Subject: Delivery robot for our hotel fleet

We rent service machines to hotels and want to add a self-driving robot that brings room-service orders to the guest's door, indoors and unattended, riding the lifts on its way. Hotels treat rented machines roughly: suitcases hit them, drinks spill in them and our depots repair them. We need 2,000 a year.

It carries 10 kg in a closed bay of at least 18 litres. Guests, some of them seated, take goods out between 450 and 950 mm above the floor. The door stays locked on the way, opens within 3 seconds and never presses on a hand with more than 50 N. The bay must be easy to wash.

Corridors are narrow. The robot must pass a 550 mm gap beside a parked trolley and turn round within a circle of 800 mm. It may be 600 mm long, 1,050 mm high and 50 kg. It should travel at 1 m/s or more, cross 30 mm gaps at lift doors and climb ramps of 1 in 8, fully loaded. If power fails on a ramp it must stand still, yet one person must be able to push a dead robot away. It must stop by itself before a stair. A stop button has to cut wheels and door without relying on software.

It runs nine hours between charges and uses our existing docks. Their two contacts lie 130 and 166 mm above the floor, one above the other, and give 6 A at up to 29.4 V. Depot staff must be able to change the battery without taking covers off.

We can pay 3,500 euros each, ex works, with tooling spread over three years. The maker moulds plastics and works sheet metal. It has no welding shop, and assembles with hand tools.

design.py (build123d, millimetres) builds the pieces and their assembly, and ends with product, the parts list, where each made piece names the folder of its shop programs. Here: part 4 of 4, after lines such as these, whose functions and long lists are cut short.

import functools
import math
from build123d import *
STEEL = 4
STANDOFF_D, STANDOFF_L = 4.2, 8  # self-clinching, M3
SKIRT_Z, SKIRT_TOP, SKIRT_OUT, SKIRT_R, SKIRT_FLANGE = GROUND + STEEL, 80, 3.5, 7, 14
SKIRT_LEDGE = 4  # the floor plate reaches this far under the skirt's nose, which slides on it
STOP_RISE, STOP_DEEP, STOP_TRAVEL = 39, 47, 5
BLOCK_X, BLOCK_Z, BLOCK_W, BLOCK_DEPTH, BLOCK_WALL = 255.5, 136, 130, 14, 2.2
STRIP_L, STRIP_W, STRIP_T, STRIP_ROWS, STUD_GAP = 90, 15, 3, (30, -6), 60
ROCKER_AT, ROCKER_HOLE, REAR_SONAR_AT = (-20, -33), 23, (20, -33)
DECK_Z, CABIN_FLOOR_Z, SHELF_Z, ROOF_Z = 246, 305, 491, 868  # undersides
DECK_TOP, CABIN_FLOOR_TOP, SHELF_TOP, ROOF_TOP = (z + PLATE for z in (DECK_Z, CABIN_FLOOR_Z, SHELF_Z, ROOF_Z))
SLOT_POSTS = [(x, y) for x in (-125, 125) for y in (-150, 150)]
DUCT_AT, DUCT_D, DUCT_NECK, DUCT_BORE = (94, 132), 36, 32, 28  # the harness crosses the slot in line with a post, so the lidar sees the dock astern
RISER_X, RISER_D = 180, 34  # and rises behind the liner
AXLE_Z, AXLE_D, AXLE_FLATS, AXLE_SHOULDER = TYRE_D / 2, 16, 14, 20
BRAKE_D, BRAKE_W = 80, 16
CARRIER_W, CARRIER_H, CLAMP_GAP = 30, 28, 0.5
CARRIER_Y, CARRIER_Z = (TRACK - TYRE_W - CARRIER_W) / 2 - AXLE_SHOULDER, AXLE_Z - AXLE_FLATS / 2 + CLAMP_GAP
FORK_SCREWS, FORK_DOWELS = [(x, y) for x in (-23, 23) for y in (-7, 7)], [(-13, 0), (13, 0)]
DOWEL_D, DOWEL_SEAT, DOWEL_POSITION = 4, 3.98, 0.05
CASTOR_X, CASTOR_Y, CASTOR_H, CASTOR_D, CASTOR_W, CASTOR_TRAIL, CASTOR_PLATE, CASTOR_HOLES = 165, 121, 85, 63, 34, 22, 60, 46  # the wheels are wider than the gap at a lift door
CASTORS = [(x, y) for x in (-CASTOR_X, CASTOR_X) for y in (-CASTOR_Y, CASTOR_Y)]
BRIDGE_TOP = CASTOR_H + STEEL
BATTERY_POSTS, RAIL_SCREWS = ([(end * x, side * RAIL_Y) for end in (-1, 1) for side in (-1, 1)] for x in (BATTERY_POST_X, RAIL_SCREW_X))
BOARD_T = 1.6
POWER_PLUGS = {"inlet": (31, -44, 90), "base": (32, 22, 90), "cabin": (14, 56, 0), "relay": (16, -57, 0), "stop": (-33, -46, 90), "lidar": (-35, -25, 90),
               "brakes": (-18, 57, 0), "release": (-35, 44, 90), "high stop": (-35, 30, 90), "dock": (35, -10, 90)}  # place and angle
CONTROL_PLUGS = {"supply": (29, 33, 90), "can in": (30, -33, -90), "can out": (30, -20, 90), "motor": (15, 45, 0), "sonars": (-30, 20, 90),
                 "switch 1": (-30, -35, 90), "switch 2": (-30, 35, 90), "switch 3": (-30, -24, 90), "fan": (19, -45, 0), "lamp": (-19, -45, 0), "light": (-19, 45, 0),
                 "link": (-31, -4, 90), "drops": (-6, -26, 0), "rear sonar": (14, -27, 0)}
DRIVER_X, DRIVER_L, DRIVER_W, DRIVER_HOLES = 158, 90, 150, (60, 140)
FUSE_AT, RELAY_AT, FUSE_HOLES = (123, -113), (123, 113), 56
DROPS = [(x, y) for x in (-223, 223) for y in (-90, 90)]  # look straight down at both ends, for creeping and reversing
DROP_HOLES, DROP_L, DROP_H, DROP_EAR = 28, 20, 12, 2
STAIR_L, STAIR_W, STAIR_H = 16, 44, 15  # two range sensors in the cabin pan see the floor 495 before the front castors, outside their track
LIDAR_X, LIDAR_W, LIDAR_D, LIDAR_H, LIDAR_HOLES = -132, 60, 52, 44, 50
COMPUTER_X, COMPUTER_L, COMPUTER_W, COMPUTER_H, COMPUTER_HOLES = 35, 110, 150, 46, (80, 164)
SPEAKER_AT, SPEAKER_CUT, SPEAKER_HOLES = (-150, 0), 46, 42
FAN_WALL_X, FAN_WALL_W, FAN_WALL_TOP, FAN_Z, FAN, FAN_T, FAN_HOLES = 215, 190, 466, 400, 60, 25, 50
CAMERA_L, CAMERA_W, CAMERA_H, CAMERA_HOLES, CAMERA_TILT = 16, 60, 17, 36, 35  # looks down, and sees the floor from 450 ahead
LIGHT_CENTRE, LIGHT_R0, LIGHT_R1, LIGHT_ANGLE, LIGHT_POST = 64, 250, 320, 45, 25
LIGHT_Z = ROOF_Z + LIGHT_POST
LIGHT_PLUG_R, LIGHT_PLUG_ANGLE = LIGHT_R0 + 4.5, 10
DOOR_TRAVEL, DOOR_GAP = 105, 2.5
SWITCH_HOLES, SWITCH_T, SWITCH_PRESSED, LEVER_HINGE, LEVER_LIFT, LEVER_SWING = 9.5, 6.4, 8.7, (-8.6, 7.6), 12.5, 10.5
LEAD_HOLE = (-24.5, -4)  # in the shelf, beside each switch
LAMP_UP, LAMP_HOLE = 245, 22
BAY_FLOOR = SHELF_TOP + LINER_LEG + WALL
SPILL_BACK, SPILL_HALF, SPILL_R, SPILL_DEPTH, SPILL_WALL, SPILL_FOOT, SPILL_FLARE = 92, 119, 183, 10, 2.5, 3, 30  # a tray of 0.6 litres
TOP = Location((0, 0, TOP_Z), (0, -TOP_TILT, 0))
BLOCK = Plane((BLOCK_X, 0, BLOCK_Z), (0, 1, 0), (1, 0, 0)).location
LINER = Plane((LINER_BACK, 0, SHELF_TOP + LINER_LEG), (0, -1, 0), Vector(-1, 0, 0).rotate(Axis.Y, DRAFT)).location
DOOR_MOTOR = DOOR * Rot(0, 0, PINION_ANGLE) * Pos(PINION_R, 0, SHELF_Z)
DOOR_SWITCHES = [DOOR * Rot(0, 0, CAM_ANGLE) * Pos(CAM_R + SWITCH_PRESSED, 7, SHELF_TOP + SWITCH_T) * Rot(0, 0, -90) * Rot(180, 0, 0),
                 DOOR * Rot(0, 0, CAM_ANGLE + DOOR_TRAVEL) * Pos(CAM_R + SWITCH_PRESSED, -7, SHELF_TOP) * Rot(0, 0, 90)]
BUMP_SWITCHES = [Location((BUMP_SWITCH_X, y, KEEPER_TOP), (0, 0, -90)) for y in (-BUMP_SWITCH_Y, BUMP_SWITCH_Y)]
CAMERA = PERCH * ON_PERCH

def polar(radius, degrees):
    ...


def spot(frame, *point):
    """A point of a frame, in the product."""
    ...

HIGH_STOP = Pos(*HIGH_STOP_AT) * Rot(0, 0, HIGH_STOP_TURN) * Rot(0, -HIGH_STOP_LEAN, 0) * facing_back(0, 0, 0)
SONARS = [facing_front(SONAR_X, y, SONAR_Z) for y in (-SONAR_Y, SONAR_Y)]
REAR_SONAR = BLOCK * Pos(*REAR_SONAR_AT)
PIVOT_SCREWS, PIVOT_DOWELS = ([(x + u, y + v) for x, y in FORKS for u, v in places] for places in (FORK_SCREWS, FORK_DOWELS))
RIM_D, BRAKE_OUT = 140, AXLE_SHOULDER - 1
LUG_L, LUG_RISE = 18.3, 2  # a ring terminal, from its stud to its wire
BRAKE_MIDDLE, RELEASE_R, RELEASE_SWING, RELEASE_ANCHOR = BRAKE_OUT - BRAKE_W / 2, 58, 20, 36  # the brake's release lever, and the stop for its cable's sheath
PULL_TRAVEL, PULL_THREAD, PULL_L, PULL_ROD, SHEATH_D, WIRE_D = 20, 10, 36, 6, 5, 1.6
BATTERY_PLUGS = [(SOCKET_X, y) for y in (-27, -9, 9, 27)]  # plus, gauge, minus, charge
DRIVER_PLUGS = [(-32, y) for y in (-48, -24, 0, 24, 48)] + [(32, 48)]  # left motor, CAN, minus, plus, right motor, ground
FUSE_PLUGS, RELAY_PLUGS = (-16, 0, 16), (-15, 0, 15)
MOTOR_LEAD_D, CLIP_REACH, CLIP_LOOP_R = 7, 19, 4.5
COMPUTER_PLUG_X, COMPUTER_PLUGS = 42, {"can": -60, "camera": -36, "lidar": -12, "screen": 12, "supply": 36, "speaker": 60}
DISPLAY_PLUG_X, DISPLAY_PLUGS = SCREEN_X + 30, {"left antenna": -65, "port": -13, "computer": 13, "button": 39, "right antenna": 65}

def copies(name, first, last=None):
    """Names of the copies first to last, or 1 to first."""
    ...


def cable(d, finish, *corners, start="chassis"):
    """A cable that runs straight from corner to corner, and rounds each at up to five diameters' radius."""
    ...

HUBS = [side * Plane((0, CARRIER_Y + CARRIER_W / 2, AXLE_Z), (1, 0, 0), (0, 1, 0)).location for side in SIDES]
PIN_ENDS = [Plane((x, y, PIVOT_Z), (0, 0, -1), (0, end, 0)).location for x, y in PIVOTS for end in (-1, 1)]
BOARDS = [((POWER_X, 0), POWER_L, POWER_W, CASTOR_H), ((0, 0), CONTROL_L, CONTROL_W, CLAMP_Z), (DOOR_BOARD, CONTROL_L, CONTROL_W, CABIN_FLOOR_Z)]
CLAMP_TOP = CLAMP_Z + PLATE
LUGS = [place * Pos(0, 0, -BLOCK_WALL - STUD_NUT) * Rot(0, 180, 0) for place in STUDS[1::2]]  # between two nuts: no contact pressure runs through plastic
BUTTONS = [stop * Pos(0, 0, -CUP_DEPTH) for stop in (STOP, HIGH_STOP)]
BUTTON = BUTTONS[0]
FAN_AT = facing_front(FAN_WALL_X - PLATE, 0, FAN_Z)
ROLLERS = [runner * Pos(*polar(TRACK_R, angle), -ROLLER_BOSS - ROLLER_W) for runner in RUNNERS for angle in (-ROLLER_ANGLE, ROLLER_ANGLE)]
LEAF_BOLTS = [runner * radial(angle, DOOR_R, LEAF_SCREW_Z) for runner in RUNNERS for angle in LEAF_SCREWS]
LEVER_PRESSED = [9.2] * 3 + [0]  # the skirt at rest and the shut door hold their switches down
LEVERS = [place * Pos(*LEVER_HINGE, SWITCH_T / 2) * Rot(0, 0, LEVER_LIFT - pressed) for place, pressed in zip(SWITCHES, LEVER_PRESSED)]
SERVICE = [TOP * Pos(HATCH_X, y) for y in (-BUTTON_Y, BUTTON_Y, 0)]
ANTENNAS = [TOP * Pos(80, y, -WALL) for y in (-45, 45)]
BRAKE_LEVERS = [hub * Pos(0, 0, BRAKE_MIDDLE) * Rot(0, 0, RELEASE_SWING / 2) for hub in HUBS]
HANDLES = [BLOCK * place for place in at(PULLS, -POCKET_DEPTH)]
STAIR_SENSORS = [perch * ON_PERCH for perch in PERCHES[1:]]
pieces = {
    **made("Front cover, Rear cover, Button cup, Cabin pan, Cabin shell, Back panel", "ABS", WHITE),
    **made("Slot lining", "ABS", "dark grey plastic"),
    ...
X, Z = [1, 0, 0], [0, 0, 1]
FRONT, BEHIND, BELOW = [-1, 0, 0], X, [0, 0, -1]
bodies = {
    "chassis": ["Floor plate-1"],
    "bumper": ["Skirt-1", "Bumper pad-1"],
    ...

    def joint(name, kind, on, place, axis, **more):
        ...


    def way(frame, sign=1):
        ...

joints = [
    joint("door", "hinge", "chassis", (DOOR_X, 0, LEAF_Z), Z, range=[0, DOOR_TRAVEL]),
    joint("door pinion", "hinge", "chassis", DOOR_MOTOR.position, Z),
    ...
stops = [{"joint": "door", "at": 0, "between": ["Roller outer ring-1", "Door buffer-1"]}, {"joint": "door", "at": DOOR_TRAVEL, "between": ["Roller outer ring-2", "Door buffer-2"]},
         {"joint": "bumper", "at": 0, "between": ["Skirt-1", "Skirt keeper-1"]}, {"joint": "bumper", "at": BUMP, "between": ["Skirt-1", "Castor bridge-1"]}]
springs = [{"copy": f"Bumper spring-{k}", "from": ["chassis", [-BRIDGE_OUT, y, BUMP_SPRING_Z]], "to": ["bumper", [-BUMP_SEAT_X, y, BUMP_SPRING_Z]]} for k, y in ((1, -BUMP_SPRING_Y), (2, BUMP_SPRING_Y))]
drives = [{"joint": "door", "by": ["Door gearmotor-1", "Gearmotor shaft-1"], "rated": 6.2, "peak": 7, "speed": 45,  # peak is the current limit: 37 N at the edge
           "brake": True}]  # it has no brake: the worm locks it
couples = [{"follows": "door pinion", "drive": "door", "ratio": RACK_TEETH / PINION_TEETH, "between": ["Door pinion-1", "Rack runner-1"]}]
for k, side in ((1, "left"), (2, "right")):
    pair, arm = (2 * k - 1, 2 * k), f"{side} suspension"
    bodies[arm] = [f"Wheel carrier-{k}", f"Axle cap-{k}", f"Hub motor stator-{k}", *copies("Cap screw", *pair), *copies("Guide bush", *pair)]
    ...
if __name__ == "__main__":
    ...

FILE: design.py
    for k, ((x, y), roller, lever, pressed) in enumerate(zip(CASTORS, ROLLERS, LEVERS, LEVER_PRESSED), 1):
        bodies |= {f"castor swivel {k}": [f"Castor fork-{k}"], f"castor wheel {k}": [f"Castor wheel-{k}"], f"roller {k}": [f"Roller outer ring-{k}"], f"switch lever {k}": [f"Switch lever-{k}"]}
        joints += [joint(f"castor swivel {k}", "hinge", "chassis", (x, y, CASTOR_H), Z),
                   joint(f"castor wheel {k}", "hinge", f"castor swivel {k}", (x + CASTOR_TRAIL, y, CASTOR_D / 2), [0, -1, 0]),
                   joint(f"roller {k}", "hinge", "door", roller.position, Z),
                   joint(f"switch lever {k}", "hinge", "chassis", lever.position, way(lever, -1), range=[-pressed, LEVER_SWING - pressed])]

    joins = [
        *([f"Guide bush-{k}", f"Wheel carrier-{(k + 1) // 2}", "press"] for k in range(1, 5)),
        *([f"Pivot dowel-{k}", f"Pivot bracket-{(k + 1) // 2}", "press"] for k in range(1, 5)),
        *([name, plate, "press"] for k, plate in enumerate(("Castor bridge-1", "Battery clamp-1", "Cabin floor-1")) for name in copies("Board standoff", 4 * k + 1, 4 * k + 4)),
        *([name, "Roof plate-1", "press"] for name in copies("Light standoff", 3)),
        *([f"Strip stud-{k}", f"Charging strip-{(k + 1) // 2}", "press"] for k in range(1, 5)),
        *([name, "Front cover-1", "snap"] for name in copies("Sonar", 2)),
        *([name, "Door track-1", "press"] for name in copies("Door buffer", 2)),
        *([name, "Top cover-1", "glue"] for name in copies("Antenna", 2) + copies("Magnet", 2)),
        *([name, "Service cover-1", "glue"] for name in copies("Magnet", 3, 4)),
        *([f"Buffer washer-{g + high}", f"Guide post-{g}", "press"] for g in (1, 2) for high in (0, 2)),
        *([name, "Door bezel-1", "glue"] for name in copies("Brush strip", 2)),
        *([name, "Shelf-1", "snap"] for name in ["Grommet-1", *copies("Lead grommet", 2)]),
        *([name, "Roof plate-1", "snap"] for name in ["Grommet-2", *copies("Peg grommet", 2)]),
        *(["Top cover-1", name, "press"] for name in copies("Peg grommet", 2)),
        ["Door pinion-1", "Gearmotor shaft-1", "press"],
        ["Button cup-1", "Front cover-1", "glue"],
        ["Button cup-2", "Cabin shell-1", "glue"],  # silicone, as this button must come out before the shell can be lifted past the roof plate
        ["Screen pad-1", "Top cover-1", "glue"],  # a bead of silicone in the groove
        *(["Screen gasket-1", name, "glue"] for name in ("Screen pad-1", "Touchscreen-1")),
        ["Bumper pad-1", "Skirt-1", "overmould"],
        ["Battery pad-1", "Battery clamp-1", "glue"],
        ["Camera window-1", "Door bezel-1", "glue"],
        ["Spill tray-1", "Cargo liner-1", "rests"],
        ["Main switch-1", "Charging block-1", "snap"],
        ["Sonar-3", "Charging block-1", "snap"],
        ["Bay lamp-1", "Cargo liner-1", "snap"],
    ]

    def put(names, side=Z, travel=40):
        return {"put": names.split(", ") if isinstance(names, str) else names, "from": side, "travel": travel}

    def group(name, first, *steps):
        return {"group": name, "steps": [{"put": first.split(", ")}, *steps]}

    order = [{"put": ["Floor plate-1"]}]
    for k, end in ((1, "front"), (2, "rear")):
        pair = (2 * k - 1, 2 * k)
        fittings = [put(copies("Board standoff", 4), BELOW), put(copies("Leg screw", 2), FRONT)] if end == "front" else [put("Charging bracket-1", BEHIND), put(copies("Leg screw", 3, 4), BEHIND)]
        fittings += [put(copies("Drop sensor", *pair), BELOW), put(copies("Sensor screw", 4 * k - 3, 4 * k), BELOW)]
        order += [group(f"{end} bridge", f"Castor bridge-{k}", *fittings, put(copies("Deck post", *pair)), put(copies("Post screw", *pair), BELOW),
                        put(copies("Skirt post", *pair), BELOW), put([f"Post screw-{p + 6}" for p in pair]),
                        *(put(f"Castor plate-{c}, Castor fork-{c}, Castor wheel-{c}", BELOW, 70) for c in pair), *(put(copies("Castor nut", 8 * k - 7, 8 * k)[far::2], [0, 2 * far - 1, 0]) for far in (0, 1)), put(copies("Castor screw", 8 * k - 7, 8 * k))),
                  put(f"@{end} bridge", Z, 100)]
    order += [put(copies("Bridge screw", 8), BELOW), put(copies("Bridge nut", 8)),
              *(step for k in (1, 2) for step in (group(f"fork {k}", f"Pivot bracket-{k}", put(copies("Pivot dowel", 2 * k - 1, 2 * k), BELOW)), put(f"@fork {k}", Z, 70))), put(copies("Pivot screw", 8), BELOW),
              put(copies("Floor rail", 2)), put(copies("Battery screw", 4), BELOW), put(copies("Battery post", 4)), put(copies("Rail screw", 4), BELOW),
              group("clamp", "Battery clamp-1", put(copies("Board standoff", 5, 8), BELOW), put("Battery pad-1", BELOW), put("Battery connector-1"), put(copies("Connector screw", 2))),
              put("@clamp"), put(copies("Battery screw", 5, 6)),
              put(copies("Guide post", 2)), put(copies("Post screw", 5, 6), BELOW), put(copies("Buffer washer", 2), Z, 230)]
    for k, side in ((1, "left"), (2, "right")):
        pair = (2 * k - 1, 2 * k)
        order += [group(f"{side} drive", f"Wheel carrier-{k}", *(put(f"Guide bush-{g}", way(PIN_ENDS[g - 1])) for g in pair),
                        put(f"Hub motor stator-{k}, Hub motor rotor-{k}, Tyre-{k}, Brake lever-{k}", BELOW, 100), put(f"Axle cap-{k}", BELOW, 90), put(copies("Cap screw", *pair), BELOW, 100)),
                  put(f"@{side} drive", Z, 260), put(f"Pivot pin-{k}", way(HUBS[k - 1]), 60), put([f"E-clip-{g + 2}" for g in pair])]
    order += [
        put(copies("Buffer washer", 3, 4), Z, 170), put(copies("Wheel spring", 2), Z, 180), put(copies("Spring seat", 2), Z, 170), put(copies("E-clip", 2), FRONT, 25),
        put(copies("Cable clip", 2)), put(copies("Battery screw", 7, 8)),
        group("bumper", "Skirt-1", {"put": ["Bumper pad-1"], "in_place": "poured"}), {"put": ["@bumper"], "path": [[-SKIRT_LEDGE - 0.5, 0, 0], [0, 0, -90]]}, put(copies("Skirt screw", 4), BELOW),
        group("keeper", "Skirt keeper-1", put("Limit switch-1, Switch lever-1"), put("Limit switch-2, Switch lever-2"), put(copies("Bumper screw", 4))),
        put("@keeper"), put(copies("Keeper screw", 2), BELOW), put(copies("Bridge nut", 9, 10)), put(copies("Bumper spring", 2)),
        put("Wheel driver-1, Main fuse-1, Drive relay-1", Z, 170), put(copies("Driver screw", 8), Z, 170),
        put("Power board-1, Control board-1", Z, 160), put(copies("Board screw", 8), Z, 160),
        *(group(f"strip {k}", f"Charging strip-{k}", put(copies("Strip stud", 2 * k - 1, 2 * k), BEHIND)) for k in (1, 2)),
        group("charging block", "Charging block-1", put("@strip 1", BEHIND), put("@strip 2", BEHIND), *(put(copies(name, 2), FRONT) for name in ("Terminal nut", "Ring terminal", "Terminal washer")),
              put(copies("Strip nut", 4), FRONT), put("Main switch-1, Main rocker-1", BEHIND), put("Sonar-3", BEHIND),
              *(put(f"Release sleeve-{k}, Release handle-{k}", BEHIND, 70) for k in (1, 2)), put(copies("Release nut", 2), FRONT)),
        put("@charging block", BEHIND, 80), put(copies("Block screw", 4), BEHIND, 60),
        group("deck", "Deck-1", put(copies("Slot post", 4)), put(copies("Slot screw", 4), BELOW), put("Lidar-1"), put(copies("Lidar screw", 4), BELOW)),
        put("@deck"), put(copies("Deck screw", 6), Z, 70), put("Harness duct-1"), put("Slot lining-1", Z, 80),
        group("front cover", "Front cover-1", put("Button cup-1", FRONT, 50), put("Stop button body-1, Stop button head-1", FRONT, 60), put("Stop button nut-1", BEHIND),
              put("Stop button contacts-1", BEHIND), put(copies("Sonar", 2), FRONT)),
        put("@front cover", FRONT, 270), put("Rear cover-1", BEHIND, 270), put(copies("Cover screw", 12), Z, 70),
        put("Cabin pan-1"),
        group("cabin floor", "Cabin floor-1", put(copies("Board standoff", 9, 12), BELOW), put(copies("Shelf post", 4)), put(copies("Shelf screw", 4), BELOW)),
        put("@cabin floor"), put(copies("Slot screw", 5, 8)),
        *(group(f"stair sensor {k}", f"Camera bracket-{k + 1}", put(f"Stair sensor-{k}", way(place)), put(copies("Sensor screw", 2 * k + 7, 2 * k + 8), way(place, -1))) for k, place in enumerate(STAIR_SENSORS, 1)),
        put("@stair sensor 1"), put("@stair sensor 2"), put(copies("Sensor screw", 13, 16)),
        group("fan", "Fan bracket-1", put("Fan frame-1, Fan rotor-1", FRONT), put(copies("Fan screw", 4), FRONT)),
        put("@fan"), put("Computer-1, Speaker-1, Control board-2"), put(copies("Floor screw", 2) + copies("Computer screw", 4) + copies("Speaker screw", 4) + copies("Board screw", 9, 12)),
        *(group(name, first, *(put(f"Roller inner ring-{r}, Roller outer ring-{r}", outside) for r in pair), put(copies("Roller screw", *pair), outside), put(copies("Roller nut", *pair), inside))
          for name, first, pair, outside, inside in (("lower runner", "Rack runner-1", (1, 2), BELOW, Z), ("upper runner", "Upper runner-1", (3, 4), Z, BELOW))),
        group("door", "Door leaf-1", put("@lower runner", BEHIND, 80), put("@upper runner", BEHIND, 80),
              *(step for k, bolt in enumerate(LEAF_BOLTS, 1) for step in (put(f"Leaf screw-{k}", way(bolt)), put(f"Leaf nut-{k}", way(bolt, -1))))),
        group("liner", "Cargo liner-1", put(copies("Liner screw", 5, 8)), put(copies("Liner standoff", 4), BELOW), put("Bay lamp-1", way(LINER), 340),
              {"put": ["Spill tray-1"], "path": [[0, 0, SPILL_FOOT + 1], [-340, 0, 0]]}),
        group("shelf", "Shelf-1", put("Door gearmotor-1, Gearmotor shaft-1", BELOW), put(copies("Motor screw", 4)), put("Door pinion-1"), put("Pinion clip-1", list(-Plane(DOOR_MOTOR).x_dir), 15),
              put(["Grommet-1", *copies("Lead grommet", 2)]), put("Door track-1"), put(copies("Track screw", 4)),
              put(copies("Door buffer", 2)), put("Limit switch-3, Switch lever-3"), put("Limit switch-4, Switch lever-4"), put(copies("Switch plate", 2), BELOW), put(copies("Switch screw", 4)),
              put("@door"), {"put": ["@liner"], "path": [[0, 0, 0.5], [45, 0, 0], [0, 0, 400]]}, put(copies("Liner screw", 4), BELOW), put(copies("Upright", 4), Z, 400), put(copies("Upright screw", 4), BELOW)),
        put("@shelf"), put(copies("Shelf screw", 5, 8)),
        group("roof", "Roof plate-1", put(["Grommet-2", *copies("Peg grommet", 2)]), put(copies("Light standoff", 3), BELOW), put("Door track-2", BELOW), put(copies("Track screw", 5, 8), BELOW)),
        put("@roof"), put(copies("Upright screw", 5, 8)),
        put("Cabin shell-1", Z, 600), put(copies("Roof screw", 4), Z, 70),
        group("high stop", "Button cup-2", put("Stop button body-2, Stop button head-2", way(HIGH_STOP), 60), put("Stop button nut-2", way(HIGH_STOP, -1)),
              put("Stop button contacts-2", way(HIGH_STOP, -1))),
        put("@high stop", way(HIGH_STOP), 120),  # all of it passes the cup's hole
        group("bezel", "Door bezel-1", put(copies("Brush strip", 2), BEHIND), put("Camera window-1", FRONT)), put("@bezel", Z, 450), put(copies("Bezel screw", 2), Z, 70),
        group("camera", "Camera bracket-1", put("Depth camera-1", way(CAMERA)), put(copies("Camera screw", 2), way(CAMERA, -1))),
        {"put": ["@camera"], "path": [[3, 0, 0], [0, 0, 70]]}, put(copies("Camera screw", 3, 4)),
        put("Back panel-1", BEHIND), put(copies("Panel screw", 4), BEHIND),
        put("Light board-1"), put("Light arc-1"), put(copies("Light screw", 3)),
        group("top", "Top cover-1", put([*copies("Service button", 2), "Service port-1", *copies("Magnet", 2)], way(TOP)), put(copies("Service nut", 3) + copies("Antenna", 2), way(TOP, -1))),
        put("@top", Z, 80), put(copies("Roof screw", 5, 6), Z, 80),
        group("screen", "Screen pad-1", put("Screen gasket-1", way(TOP, -1)), put("Touchscreen-1", way(TOP, -1)), put(copies("Screen screw", 4), way(TOP, -1))), put("@screen", way(TOP)),
        group("service cover", "Service cover-1", put(copies("Magnet", 3, 4), way(TOP, -1))), put("@service cover", way(TOP)),
        put("Battery-1", BELOW, 150), put("Battery tray-1", BELOW), put(copies("Tray screw", 4), BELOW),
    ]

    # Rails; the pack gives 21 to 29.4 V
    #   drive, 30 A, 60 A peak   battery - its connector - 40 A fuse - drive relay - wheel driver; charged with 6 A from the strips through the pack's own port
    #   24 V 4 A     the holder's 7.5 A fuse - main switch - power board
    #   safe 2 A     24 V - one contact of each stop button - the power board's self-holding relay - drive relay's coil and precharge, both brakes, door bridge
    #   12 V 3 A     power board - computer, touchscreen, fan, lights and both control boards, which make their own 5 V and 3.3 V
    #   5 V 3 A      power board - lidar
    # Hub motors (15 A, 30 A peak each), their encoders and Hall sensors: wheel driver, by the motor leads; it brakes with 6 N m at most, and creeps down ramps
    # Brakes (0.4 A each): power board, by a lead each; they close whenever the safe rail is dead; the left service button opens them while it is held, for pushing by hand
    #   Without power, the two handles at the back open them through cables and lock. Before each start the driver tries both brakes with 2 N m, and won't run while one is open
    # Stop buttons: one contact of each breaks the safe rail, and so cuts wheels and door without a processor; the base control board reads the front one's other.
    #   Letting it out by a second press starts nothing: the self-holding relay waits for a start from the screen
    # Drive relay: power board, by the relay lead, which also precharges the driver and reads the contact back; the base control board works it over the link
    # Bumper switches (a blow or a broken lead opens them), sonars and drop sensors: base control board, by a lead each; the rear drop sensors use the Hall inputs of its free motor socket
    #   A front sonar's echo within 600 mm stops the wheels over CAN, without the computer; until the way is clear they may then only creep
    # Stair sensors (70 mA each): cabin control board, by a lead each; a long or missing echo stops the wheels over CAN
    # Dock voltage: power board, by the dock lead; charge, current and temperature of the pack: its gauge, on CAN
    # Door motor (0.78 A peak) with its encoder, door switches, fan, bay lamp and light board: cabin control board, by a lead each
    # Lidar and depth camera: the computer's USB; speaker: its amplifier; right service button, port and antennas: touchscreen
    # CAN: wheel driver - battery - base control board - cabin control board - computer
    # A lead of several cores is one cable; plugs, and the ties that lace the leads into looms, are not drawn
    RED, DARK, GREY, BLUE = "red plastic", "black rubber", "grey plastic", "blue plastic"
    pack_plus, pack_gauge, pack_minus, pack_charge = [(x, y, CLAMP_TOP + 6) for x, y in BATTERY_PLUGS]
    left_out, driver_can, driver_minus, driver_plus, right_out, driver_ground = [(DRIVER_X + x, y, BRIDGE_TOP + 35) for x, y in DRIVER_PLUGS]
    fuse_out, fuse_branch, fuse_in = [(FUSE_AT[0], FUSE_AT[1] + y, BRIDGE_TOP + 20) for y in FUSE_PLUGS]
    relay_out, relay_coil, relay_in = [(RELAY_AT[0], RELAY_AT[1] + y, BRIDGE_TOP + 34) for y in RELAY_PLUGS]
    power, base, cabin = [{name: (centre[0] + x, centre[1] + y, z + STANDOFF_L + BOARD_T) for name, (x, y, _) in plugs.items()}
                          for (centre, _, _, z), plugs in zip(BOARDS, (POWER_PLUGS, CONTROL_PLUGS, CONTROL_PLUGS))]
    computer = {name: (COMPUTER_X + COMPUTER_PLUG_X, y, CABIN_FLOOR_TOP + COMPUTER_H + 2) for name, y in COMPUTER_PLUGS.items()}
    clip_y, clip_z = BATTERY_POSTS[3][1] + CLIP_REACH, CLAMP_TOP + CLIP_LOOP_R

    def over(point, z):
        return point[0], point[1], z

    def beside(point, x=0, y=0):
        return point[0] + x, point[1] + y, point[2]

    def leaving(plug, z):
        return plug, over(plug, z)

    def entering(plug, z):
        return over(plug, z), plug

    def duct(x, y, low, high):
        return [(DUCT_AT[0] + x, DUCT_AT[1] + y, z) for z in (low, high)]

    def riser(x, y, high):
        return (RISER_X + x, y, SHELF_Z - 28), (RISER_X + x, y, high)

    def screen(name, below=36):
        return [spot(TOP, DISPLAY_PLUG_X, DISPLAY_PLUGS[name], z) for z in (-below, -15)]

    def rocker(v):
        return [spot(BLOCK * Pos(*ROCKER_AT), 0, v, z) for z in (-36, -25)]

    def stop_contact(u, v, button=BUTTON):
        return [spot(button, u, v, -STOP_DEEP - z) for z in (0, 22)]

    def lidar(y, z):
        return (LIDAR_X + LIDAR_D / 2 + 7, y, DECK_TOP + 6), (-76, y, DECK_TOP + 6), (-76, y, z)

    def release(s, side, hub, lever, handle):
        """A brake's pull cable: the sheath, in a bow that follows the suspension, and the wire in it."""
        sheath = cable(SHEATH_D, DARK, *leaving(spot(hub, RELEASE_R, -RELEASE_ANCHOR, BRAKE_MIDDLE), 212), (110, s * 153, 212), (150, s * 110, 206), spot(handle, 0, 0, -PULL_L - 42), spot(handle, 0, 0, -PULL_L),
                       start=f"{side} suspension")
        ends = [f"{side} brake lever", list(spot(lever, RELEASE_R, -5)), Z], [f"{side} release handle", list(spot(handle, 0, 0, 6 - PULL_L)), BEHIND]
        return sheath, {"d": WIRE_D, "finish": "stainless steel", "through": [ends[0], *sheath["through"], ends[1]]}

    cables = [
        *(part for ends in zip((-1, 1), ("left", "right"), HUBS, BRAKE_LEVERS, HANDLES) for part in release(*ends)),
        cable(5, RED, *leaving(pack_plus, 200), *entering(fuse_in, 200)),
        cable(5, RED, *leaving(fuse_out, 152), (165, -90, 152), (165, 90, 152), *entering(relay_in, 152)),
        cable(5, RED, *leaving(relay_out, 195), *entering(driver_plus, 195)),
        cable(5, DARK, *leaving(pack_minus, 200), *entering(driver_minus, 200)),
        cable(2.5, RED, *leaving(fuse_branch, 134), (150, -100, 134), (180, -16, 134), (BLOCK_X - 36, -16, 134), *rocker(3.5)),
        cable(2.5, RED, *leaving(beside(power["inlet"], y=-2), 160), (-100, -70, 184), (130, -70, 184), (185, -70, 165), (185, -30, 127), (BLOCK_X - 36, -32, 125), *rocker(-3.5)),
        cable(2.5, DARK, *leaving(driver_ground, 184), (130, 70, 184), (-100, 70, 184), *entering(beside(power["inlet"], y=2), 135)),
        cable(2.5, "green plastic", *leaving(beside(driver_ground, y=5), 170), (185, 110, 200), *entering((SLOT_POSTS[3][0] + 7, SLOT_POSTS[3][1], DECK_Z), 215)),  # bonds the frame, by a toothed ring under a slot screw
        *(cable(3, colour, spot(lug, LUG_L - 6, 0, LUG_RISE), spot(lug, STUD_GAP / 2, 0, LUG_RISE), spot(lug, STUD_GAP / 2, 0, reach), (BLOCK_X - reach - 5, 6, z), *entering(beside(pack_charge, y=y), z))
          for lug, colour, reach, y, z in zip(LUGS, (RED, DARK), (50, 73), (4, -4), (212, 206))),
        cable(2.5, GREY, *leaving(beside(pack_charge, -3), 198), (-90, 50, 198), *entering(power["dock"], 176)),
        *(cable(MOTOR_LEAD_D, DARK, (0, s * (CARRIER_Y - CARRIER_W / 2 - 1), AXLE_Z), (0, s * 82, AXLE_Z), (0, s * 99, 130), *leaving((-65, s * clip_y, 130), clip_z),  # a loop for the travel
                (85, s * clip_y, clip_z), *entering(plug, 170), start=f"{side} suspension")
          for s, side, plug in ((-1, "left", left_out), (1, "right", right_out))),
        *(cable(3, DARK, *leaving(spot(hub, 0, -BRAKE_D / 2, BRAKE_OUT - BRAKE_W / 2), 200), (-45, s * 150, 200), (-60, s * 145, 150), (-112, s * 120, 150), (-112, 55 + s * 25, 150),
                *entering(beside(power["brakes"], 3 * s), 150), start=f"{side} suspension")
          for s, side, hub in zip((-1, 1), ("left", "right"), HUBS)),
        cable(3, GREY, *stop_contact(5, -12), (-148, -35, 135), *entering(power["stop"], 135)),
        cable(3, GREY, *stop_contact(-5, 12), (-100, -24, 205), *entering(base["switch 3"], 205)),
        cable(3, GREY, *leaving(power["relay"], 192), (-108, -20, 192), (-108, 100, 192), (60, 100, 192), *entering(relay_coil, 185)),
        cable(5, GREY, *leaving(beside(power["base"], y=2), 204), *entering(base["link"], 204)),
        cable(3, DARK, *leaving(beside(power["base"], y=-7), 196), (-50, 42, 202), (0, 42, 202), *entering(base["supply"], 202)),
        *(cable(2.5, GREY, *leaving(spot(switch, 0.8, -7, SWITCH_T / 2), 212), *entering(base[f"switch {k}"], 212)) for k, switch in enumerate(BUMP_SWITCHES, 1)),
        *(cable(2.5, GREY, (x, y - s * DROP_L / 2, CASTOR_H - 9), *leaving((x, s * 62, CASTOR_H - 9), 208), *entering(beside(base["drops"], 3 * s), 208)) for s, (x, y) in zip((-1, 1), DROPS)),
        *(cable(2.5, GREY, (x, y - s * DROP_L / 2, CASTOR_H - 9), *leaving((x, s * 66, CASTOR_H - 9), 240), *entering(beside(base["motor"], 3 * s), 240)) for s, (x, y) in zip((-1, 1), DROPS[2:])),
        *(cable(3, GREY, spot(sonar, 0, 0, -22), spot(sonar, 0, 0, -60), *entering(beside(base["sonars"], y=y), 216)) for sonar, y in zip(SONARS, (-3, 3))),
        cable(3, GREY, spot(REAR_SONAR, 0, 0, -22), *leaving(spot(REAR_SONAR, 0, 0, -34), 132), *leaving((185, 44, 132), 224), *entering(base["rear sonar"], 224)),
        cable(2.5, DARK, *lidar(-3, 234), *entering(power["lidar"], 234)),
        cable(4, BLUE, *leaving(driver_can, 208), *entering(beside(pack_gauge, y=4), 208)),
        cable(4, BLUE, *leaving(beside(pack_gauge, y=-4), 208), *entering(base["can in"], 208)),
        # through the duct into the cabin
        cable(3.5, GREY, *lidar(2, 232), (80, 58, 232), *duct(-7, -4, 232, 385), (100, 10, 385), *entering(computer["lidar"], 385)),
        cable(4, BLUE, *leaving(base["can out"], 218), (90, 40, 218), *duct(0, -8, 218, 370), (115, 60, 370), (110, -128, 370), *entering(cabin["can in"], 370)),
        cable(4, DARK, *leaving(beside(power["cabin"], -5), 228), (91, 58, 226), *duct(-3, 6, 226, 392), *entering(computer["supply"], 392)),
        cable(4, DARK, *leaving(beside(power["cabin"], 4), 220), (103, 64, 220), *duct(7, 3, 220, 350), (135, 60, 350), (135, -98, 350), (-10, -98, 350), *entering(cabin["supply"], 350)),
        cable(4, BLUE, *leaving(cabin["can out"], 382), *entering(computer["can"], 382)),
        cable(5, DARK, spot(DOOR_MOTOR, -104, 0, -16.5), *leaving(spot(DOOR_MOTOR, -128, 0, -16.5), 420), *entering(cabin["motor"], 360)),
        *(cable(2.5, GREY, *leaving(spot(switch, -8, -6, SWITCH_T / 2), SHELF_TOP + 13), *leaving(over(spot(switch, *LEAD_HOLE), SHELF_TOP + 13), 440), *entering(cabin[plug], 370))
          for switch, plug in zip(DOOR_SWITCHES, ("switch 2", "switch 1"))),
        cable(2.5, DARK, spot(FAN_AT, FAN / 2, -15, 5), spot(FAN_AT, 110, -15, 5), (100, -140, 385), *entering(cabin["fan"], 360)),
        cable(2.5, DARK, (SPEAKER_AT[0], 20, CABIN_FLOOR_TOP + 20), (SPEAKER_AT[0], 60, CABIN_FLOOR_TOP + 20), (-60, 60, 380), *entering(computer["speaker"], 380)),
        *(cable(2.5, GREY, *(spot(sensor, STAIR_W / 2 + out, 0, STAIR_L / 2) for out in (0, 12)), over(spot(sensor, STAIR_W / 2 + 12, 0, STAIR_L / 2), 356), *entering(beside(cabin["drops"], 3 * s), 356))
          for s, sensor in zip((-1, 1), STAIR_SENSORS)),
        # up behind the liner
        cable(2.5, DARK, *leaving(cabin["lamp"], 392), (60, -40, 460), *riser(-8, -7, spot(LINER, 0, LAMP_UP)[2]), spot(LINER, 0, LAMP_UP, -12)),
        cable(2.5, DARK, *leaving(cabin["light"], 400), (-50, -70, 410), (130, -60, 420), *riser(5, -10, ROOF_TOP + 8), (-100, -10, ROOF_TOP + 8), (-150, 25, LIGHT_Z + 15),
              *entering((LIGHT_CENTRE + polar(LIGHT_PLUG_R, 180 - LIGHT_PLUG_ANGLE)[0], polar(LIGHT_PLUG_R, LIGHT_PLUG_ANGLE)[1], LIGHT_Z + BOARD_T), LIGHT_Z + 15)),
        cable(3.5, GREY, *leaving(computer["camera"], 420), *riser(0, -2, ROOF_TOP + 12), (120, -2, ROOF_TOP + 4), (-120, 12, ROOF_TOP + 4), (-175, CAMERA_W / 2 + 14, ROOF_TOP + 8),
              *(spot(CAMERA, -CAMERA_W / 2 - out, 0, CAMERA_L / 2) for out in (14, 0))),
        cable(2.5, GREY, *leaving(power["release"], 236), (101, 50, 236), *duct(7, -5, 236, 440), *riser(10, -2, ROOF_TOP + 14), *entering(spot(SERVICE[0], 0, 0, -26), ROOF_TOP + 14)),
        cable(2.5, GREY, *stop_contact(5, -12, BUTTONS[1]), (116, 33, 730), *riser(-2, 11, 700)[::-1], *duct(7, 9, 236, 455)[::-1], (120, 130, 236), (108, 38, 236), *entering(power["high stop"], 236)),
        cable(5, DARK, *leaving(computer["screen"], 420), *riser(4, 8, ROOF_TOP + 15), (100, 13, ROOF_TOP + 15), *screen("computer")),
        # under the top cover
        *(cable(3, GREY, spot(place, 0, 0, -26), spot(place, 0, 0, -38), *screen(plug, 30)) for place, plug in zip(SERVICE[1:], ("button", "port"))),
        *(cable(1.2, DARK, spot(place, -22, 0, -0.8), spot(place, -22, 0, -22), *screen(plug, 26)) for place, plug in zip(ANTENNAS, ("left antenna", "right antenna"))),
    ]
    product = {
        "name": "Hotel delivery robot",
        "yearly": 2000,
        "pieces": pieces,
        "bodies": bodies,
        "joins": joins,
        "joints": joints,
        "stops": stops,
        "springs": springs,
        "drives": drives,
        "couples": couples,
        "followers": [{"joint": f"switch lever {k}", "between": [f"Switch lever-{k}", cam], "toward": -1} for k, cam in enumerate(["Skirt-1"] * 2 + ["Rack runner-1"] * 2, 1)],
        "rolls": {"along": FRONT, "wheels": [["left wheel", "Tyre-1"], ["right wheel", "Tyre-2"], *([f"castor wheel {k}", f"Castor wheel-{k}"] for k in range(1, 5))]},
        "tools": [{"on": "Spill tray-1", "at": [-50, 0, BAY_FLOOR + SPILL_FOOT + SPILL_WALL], "payload_kg": 10}],
        "carries": [{"on": ["Spill tray-1"], "newtons": 100}],
        "tolerances": {name: {"features": [{"at": [x, y, z], "size": "H7", "position": DOWEL_POSITION} for x, y in places]}
                       for name, places, z in (("Floor plate", PIVOT_DOWELS, STEEL / 2), ("Pivot bracket", FORK_DOWELS, SKIRT_Z + STEEL / 2))},
        "cables": cables,
        "order": order,
        "show": [{"move": {"roll": 600}, "seconds": 1.5}, {"light": True, "seconds": 0.3}, {"move": {"door": DOOR_TRAVEL}, "seconds": 2.4}, {"move": {"door": 0}, "seconds": 2.4}, {"move": {"roll": 1000}, "seconds": 1}],
        "spec": {"size": [532, 465, 934], "grams": 45000, "volts": 25.2, "watts": 60, "run_hours": 9},
    }
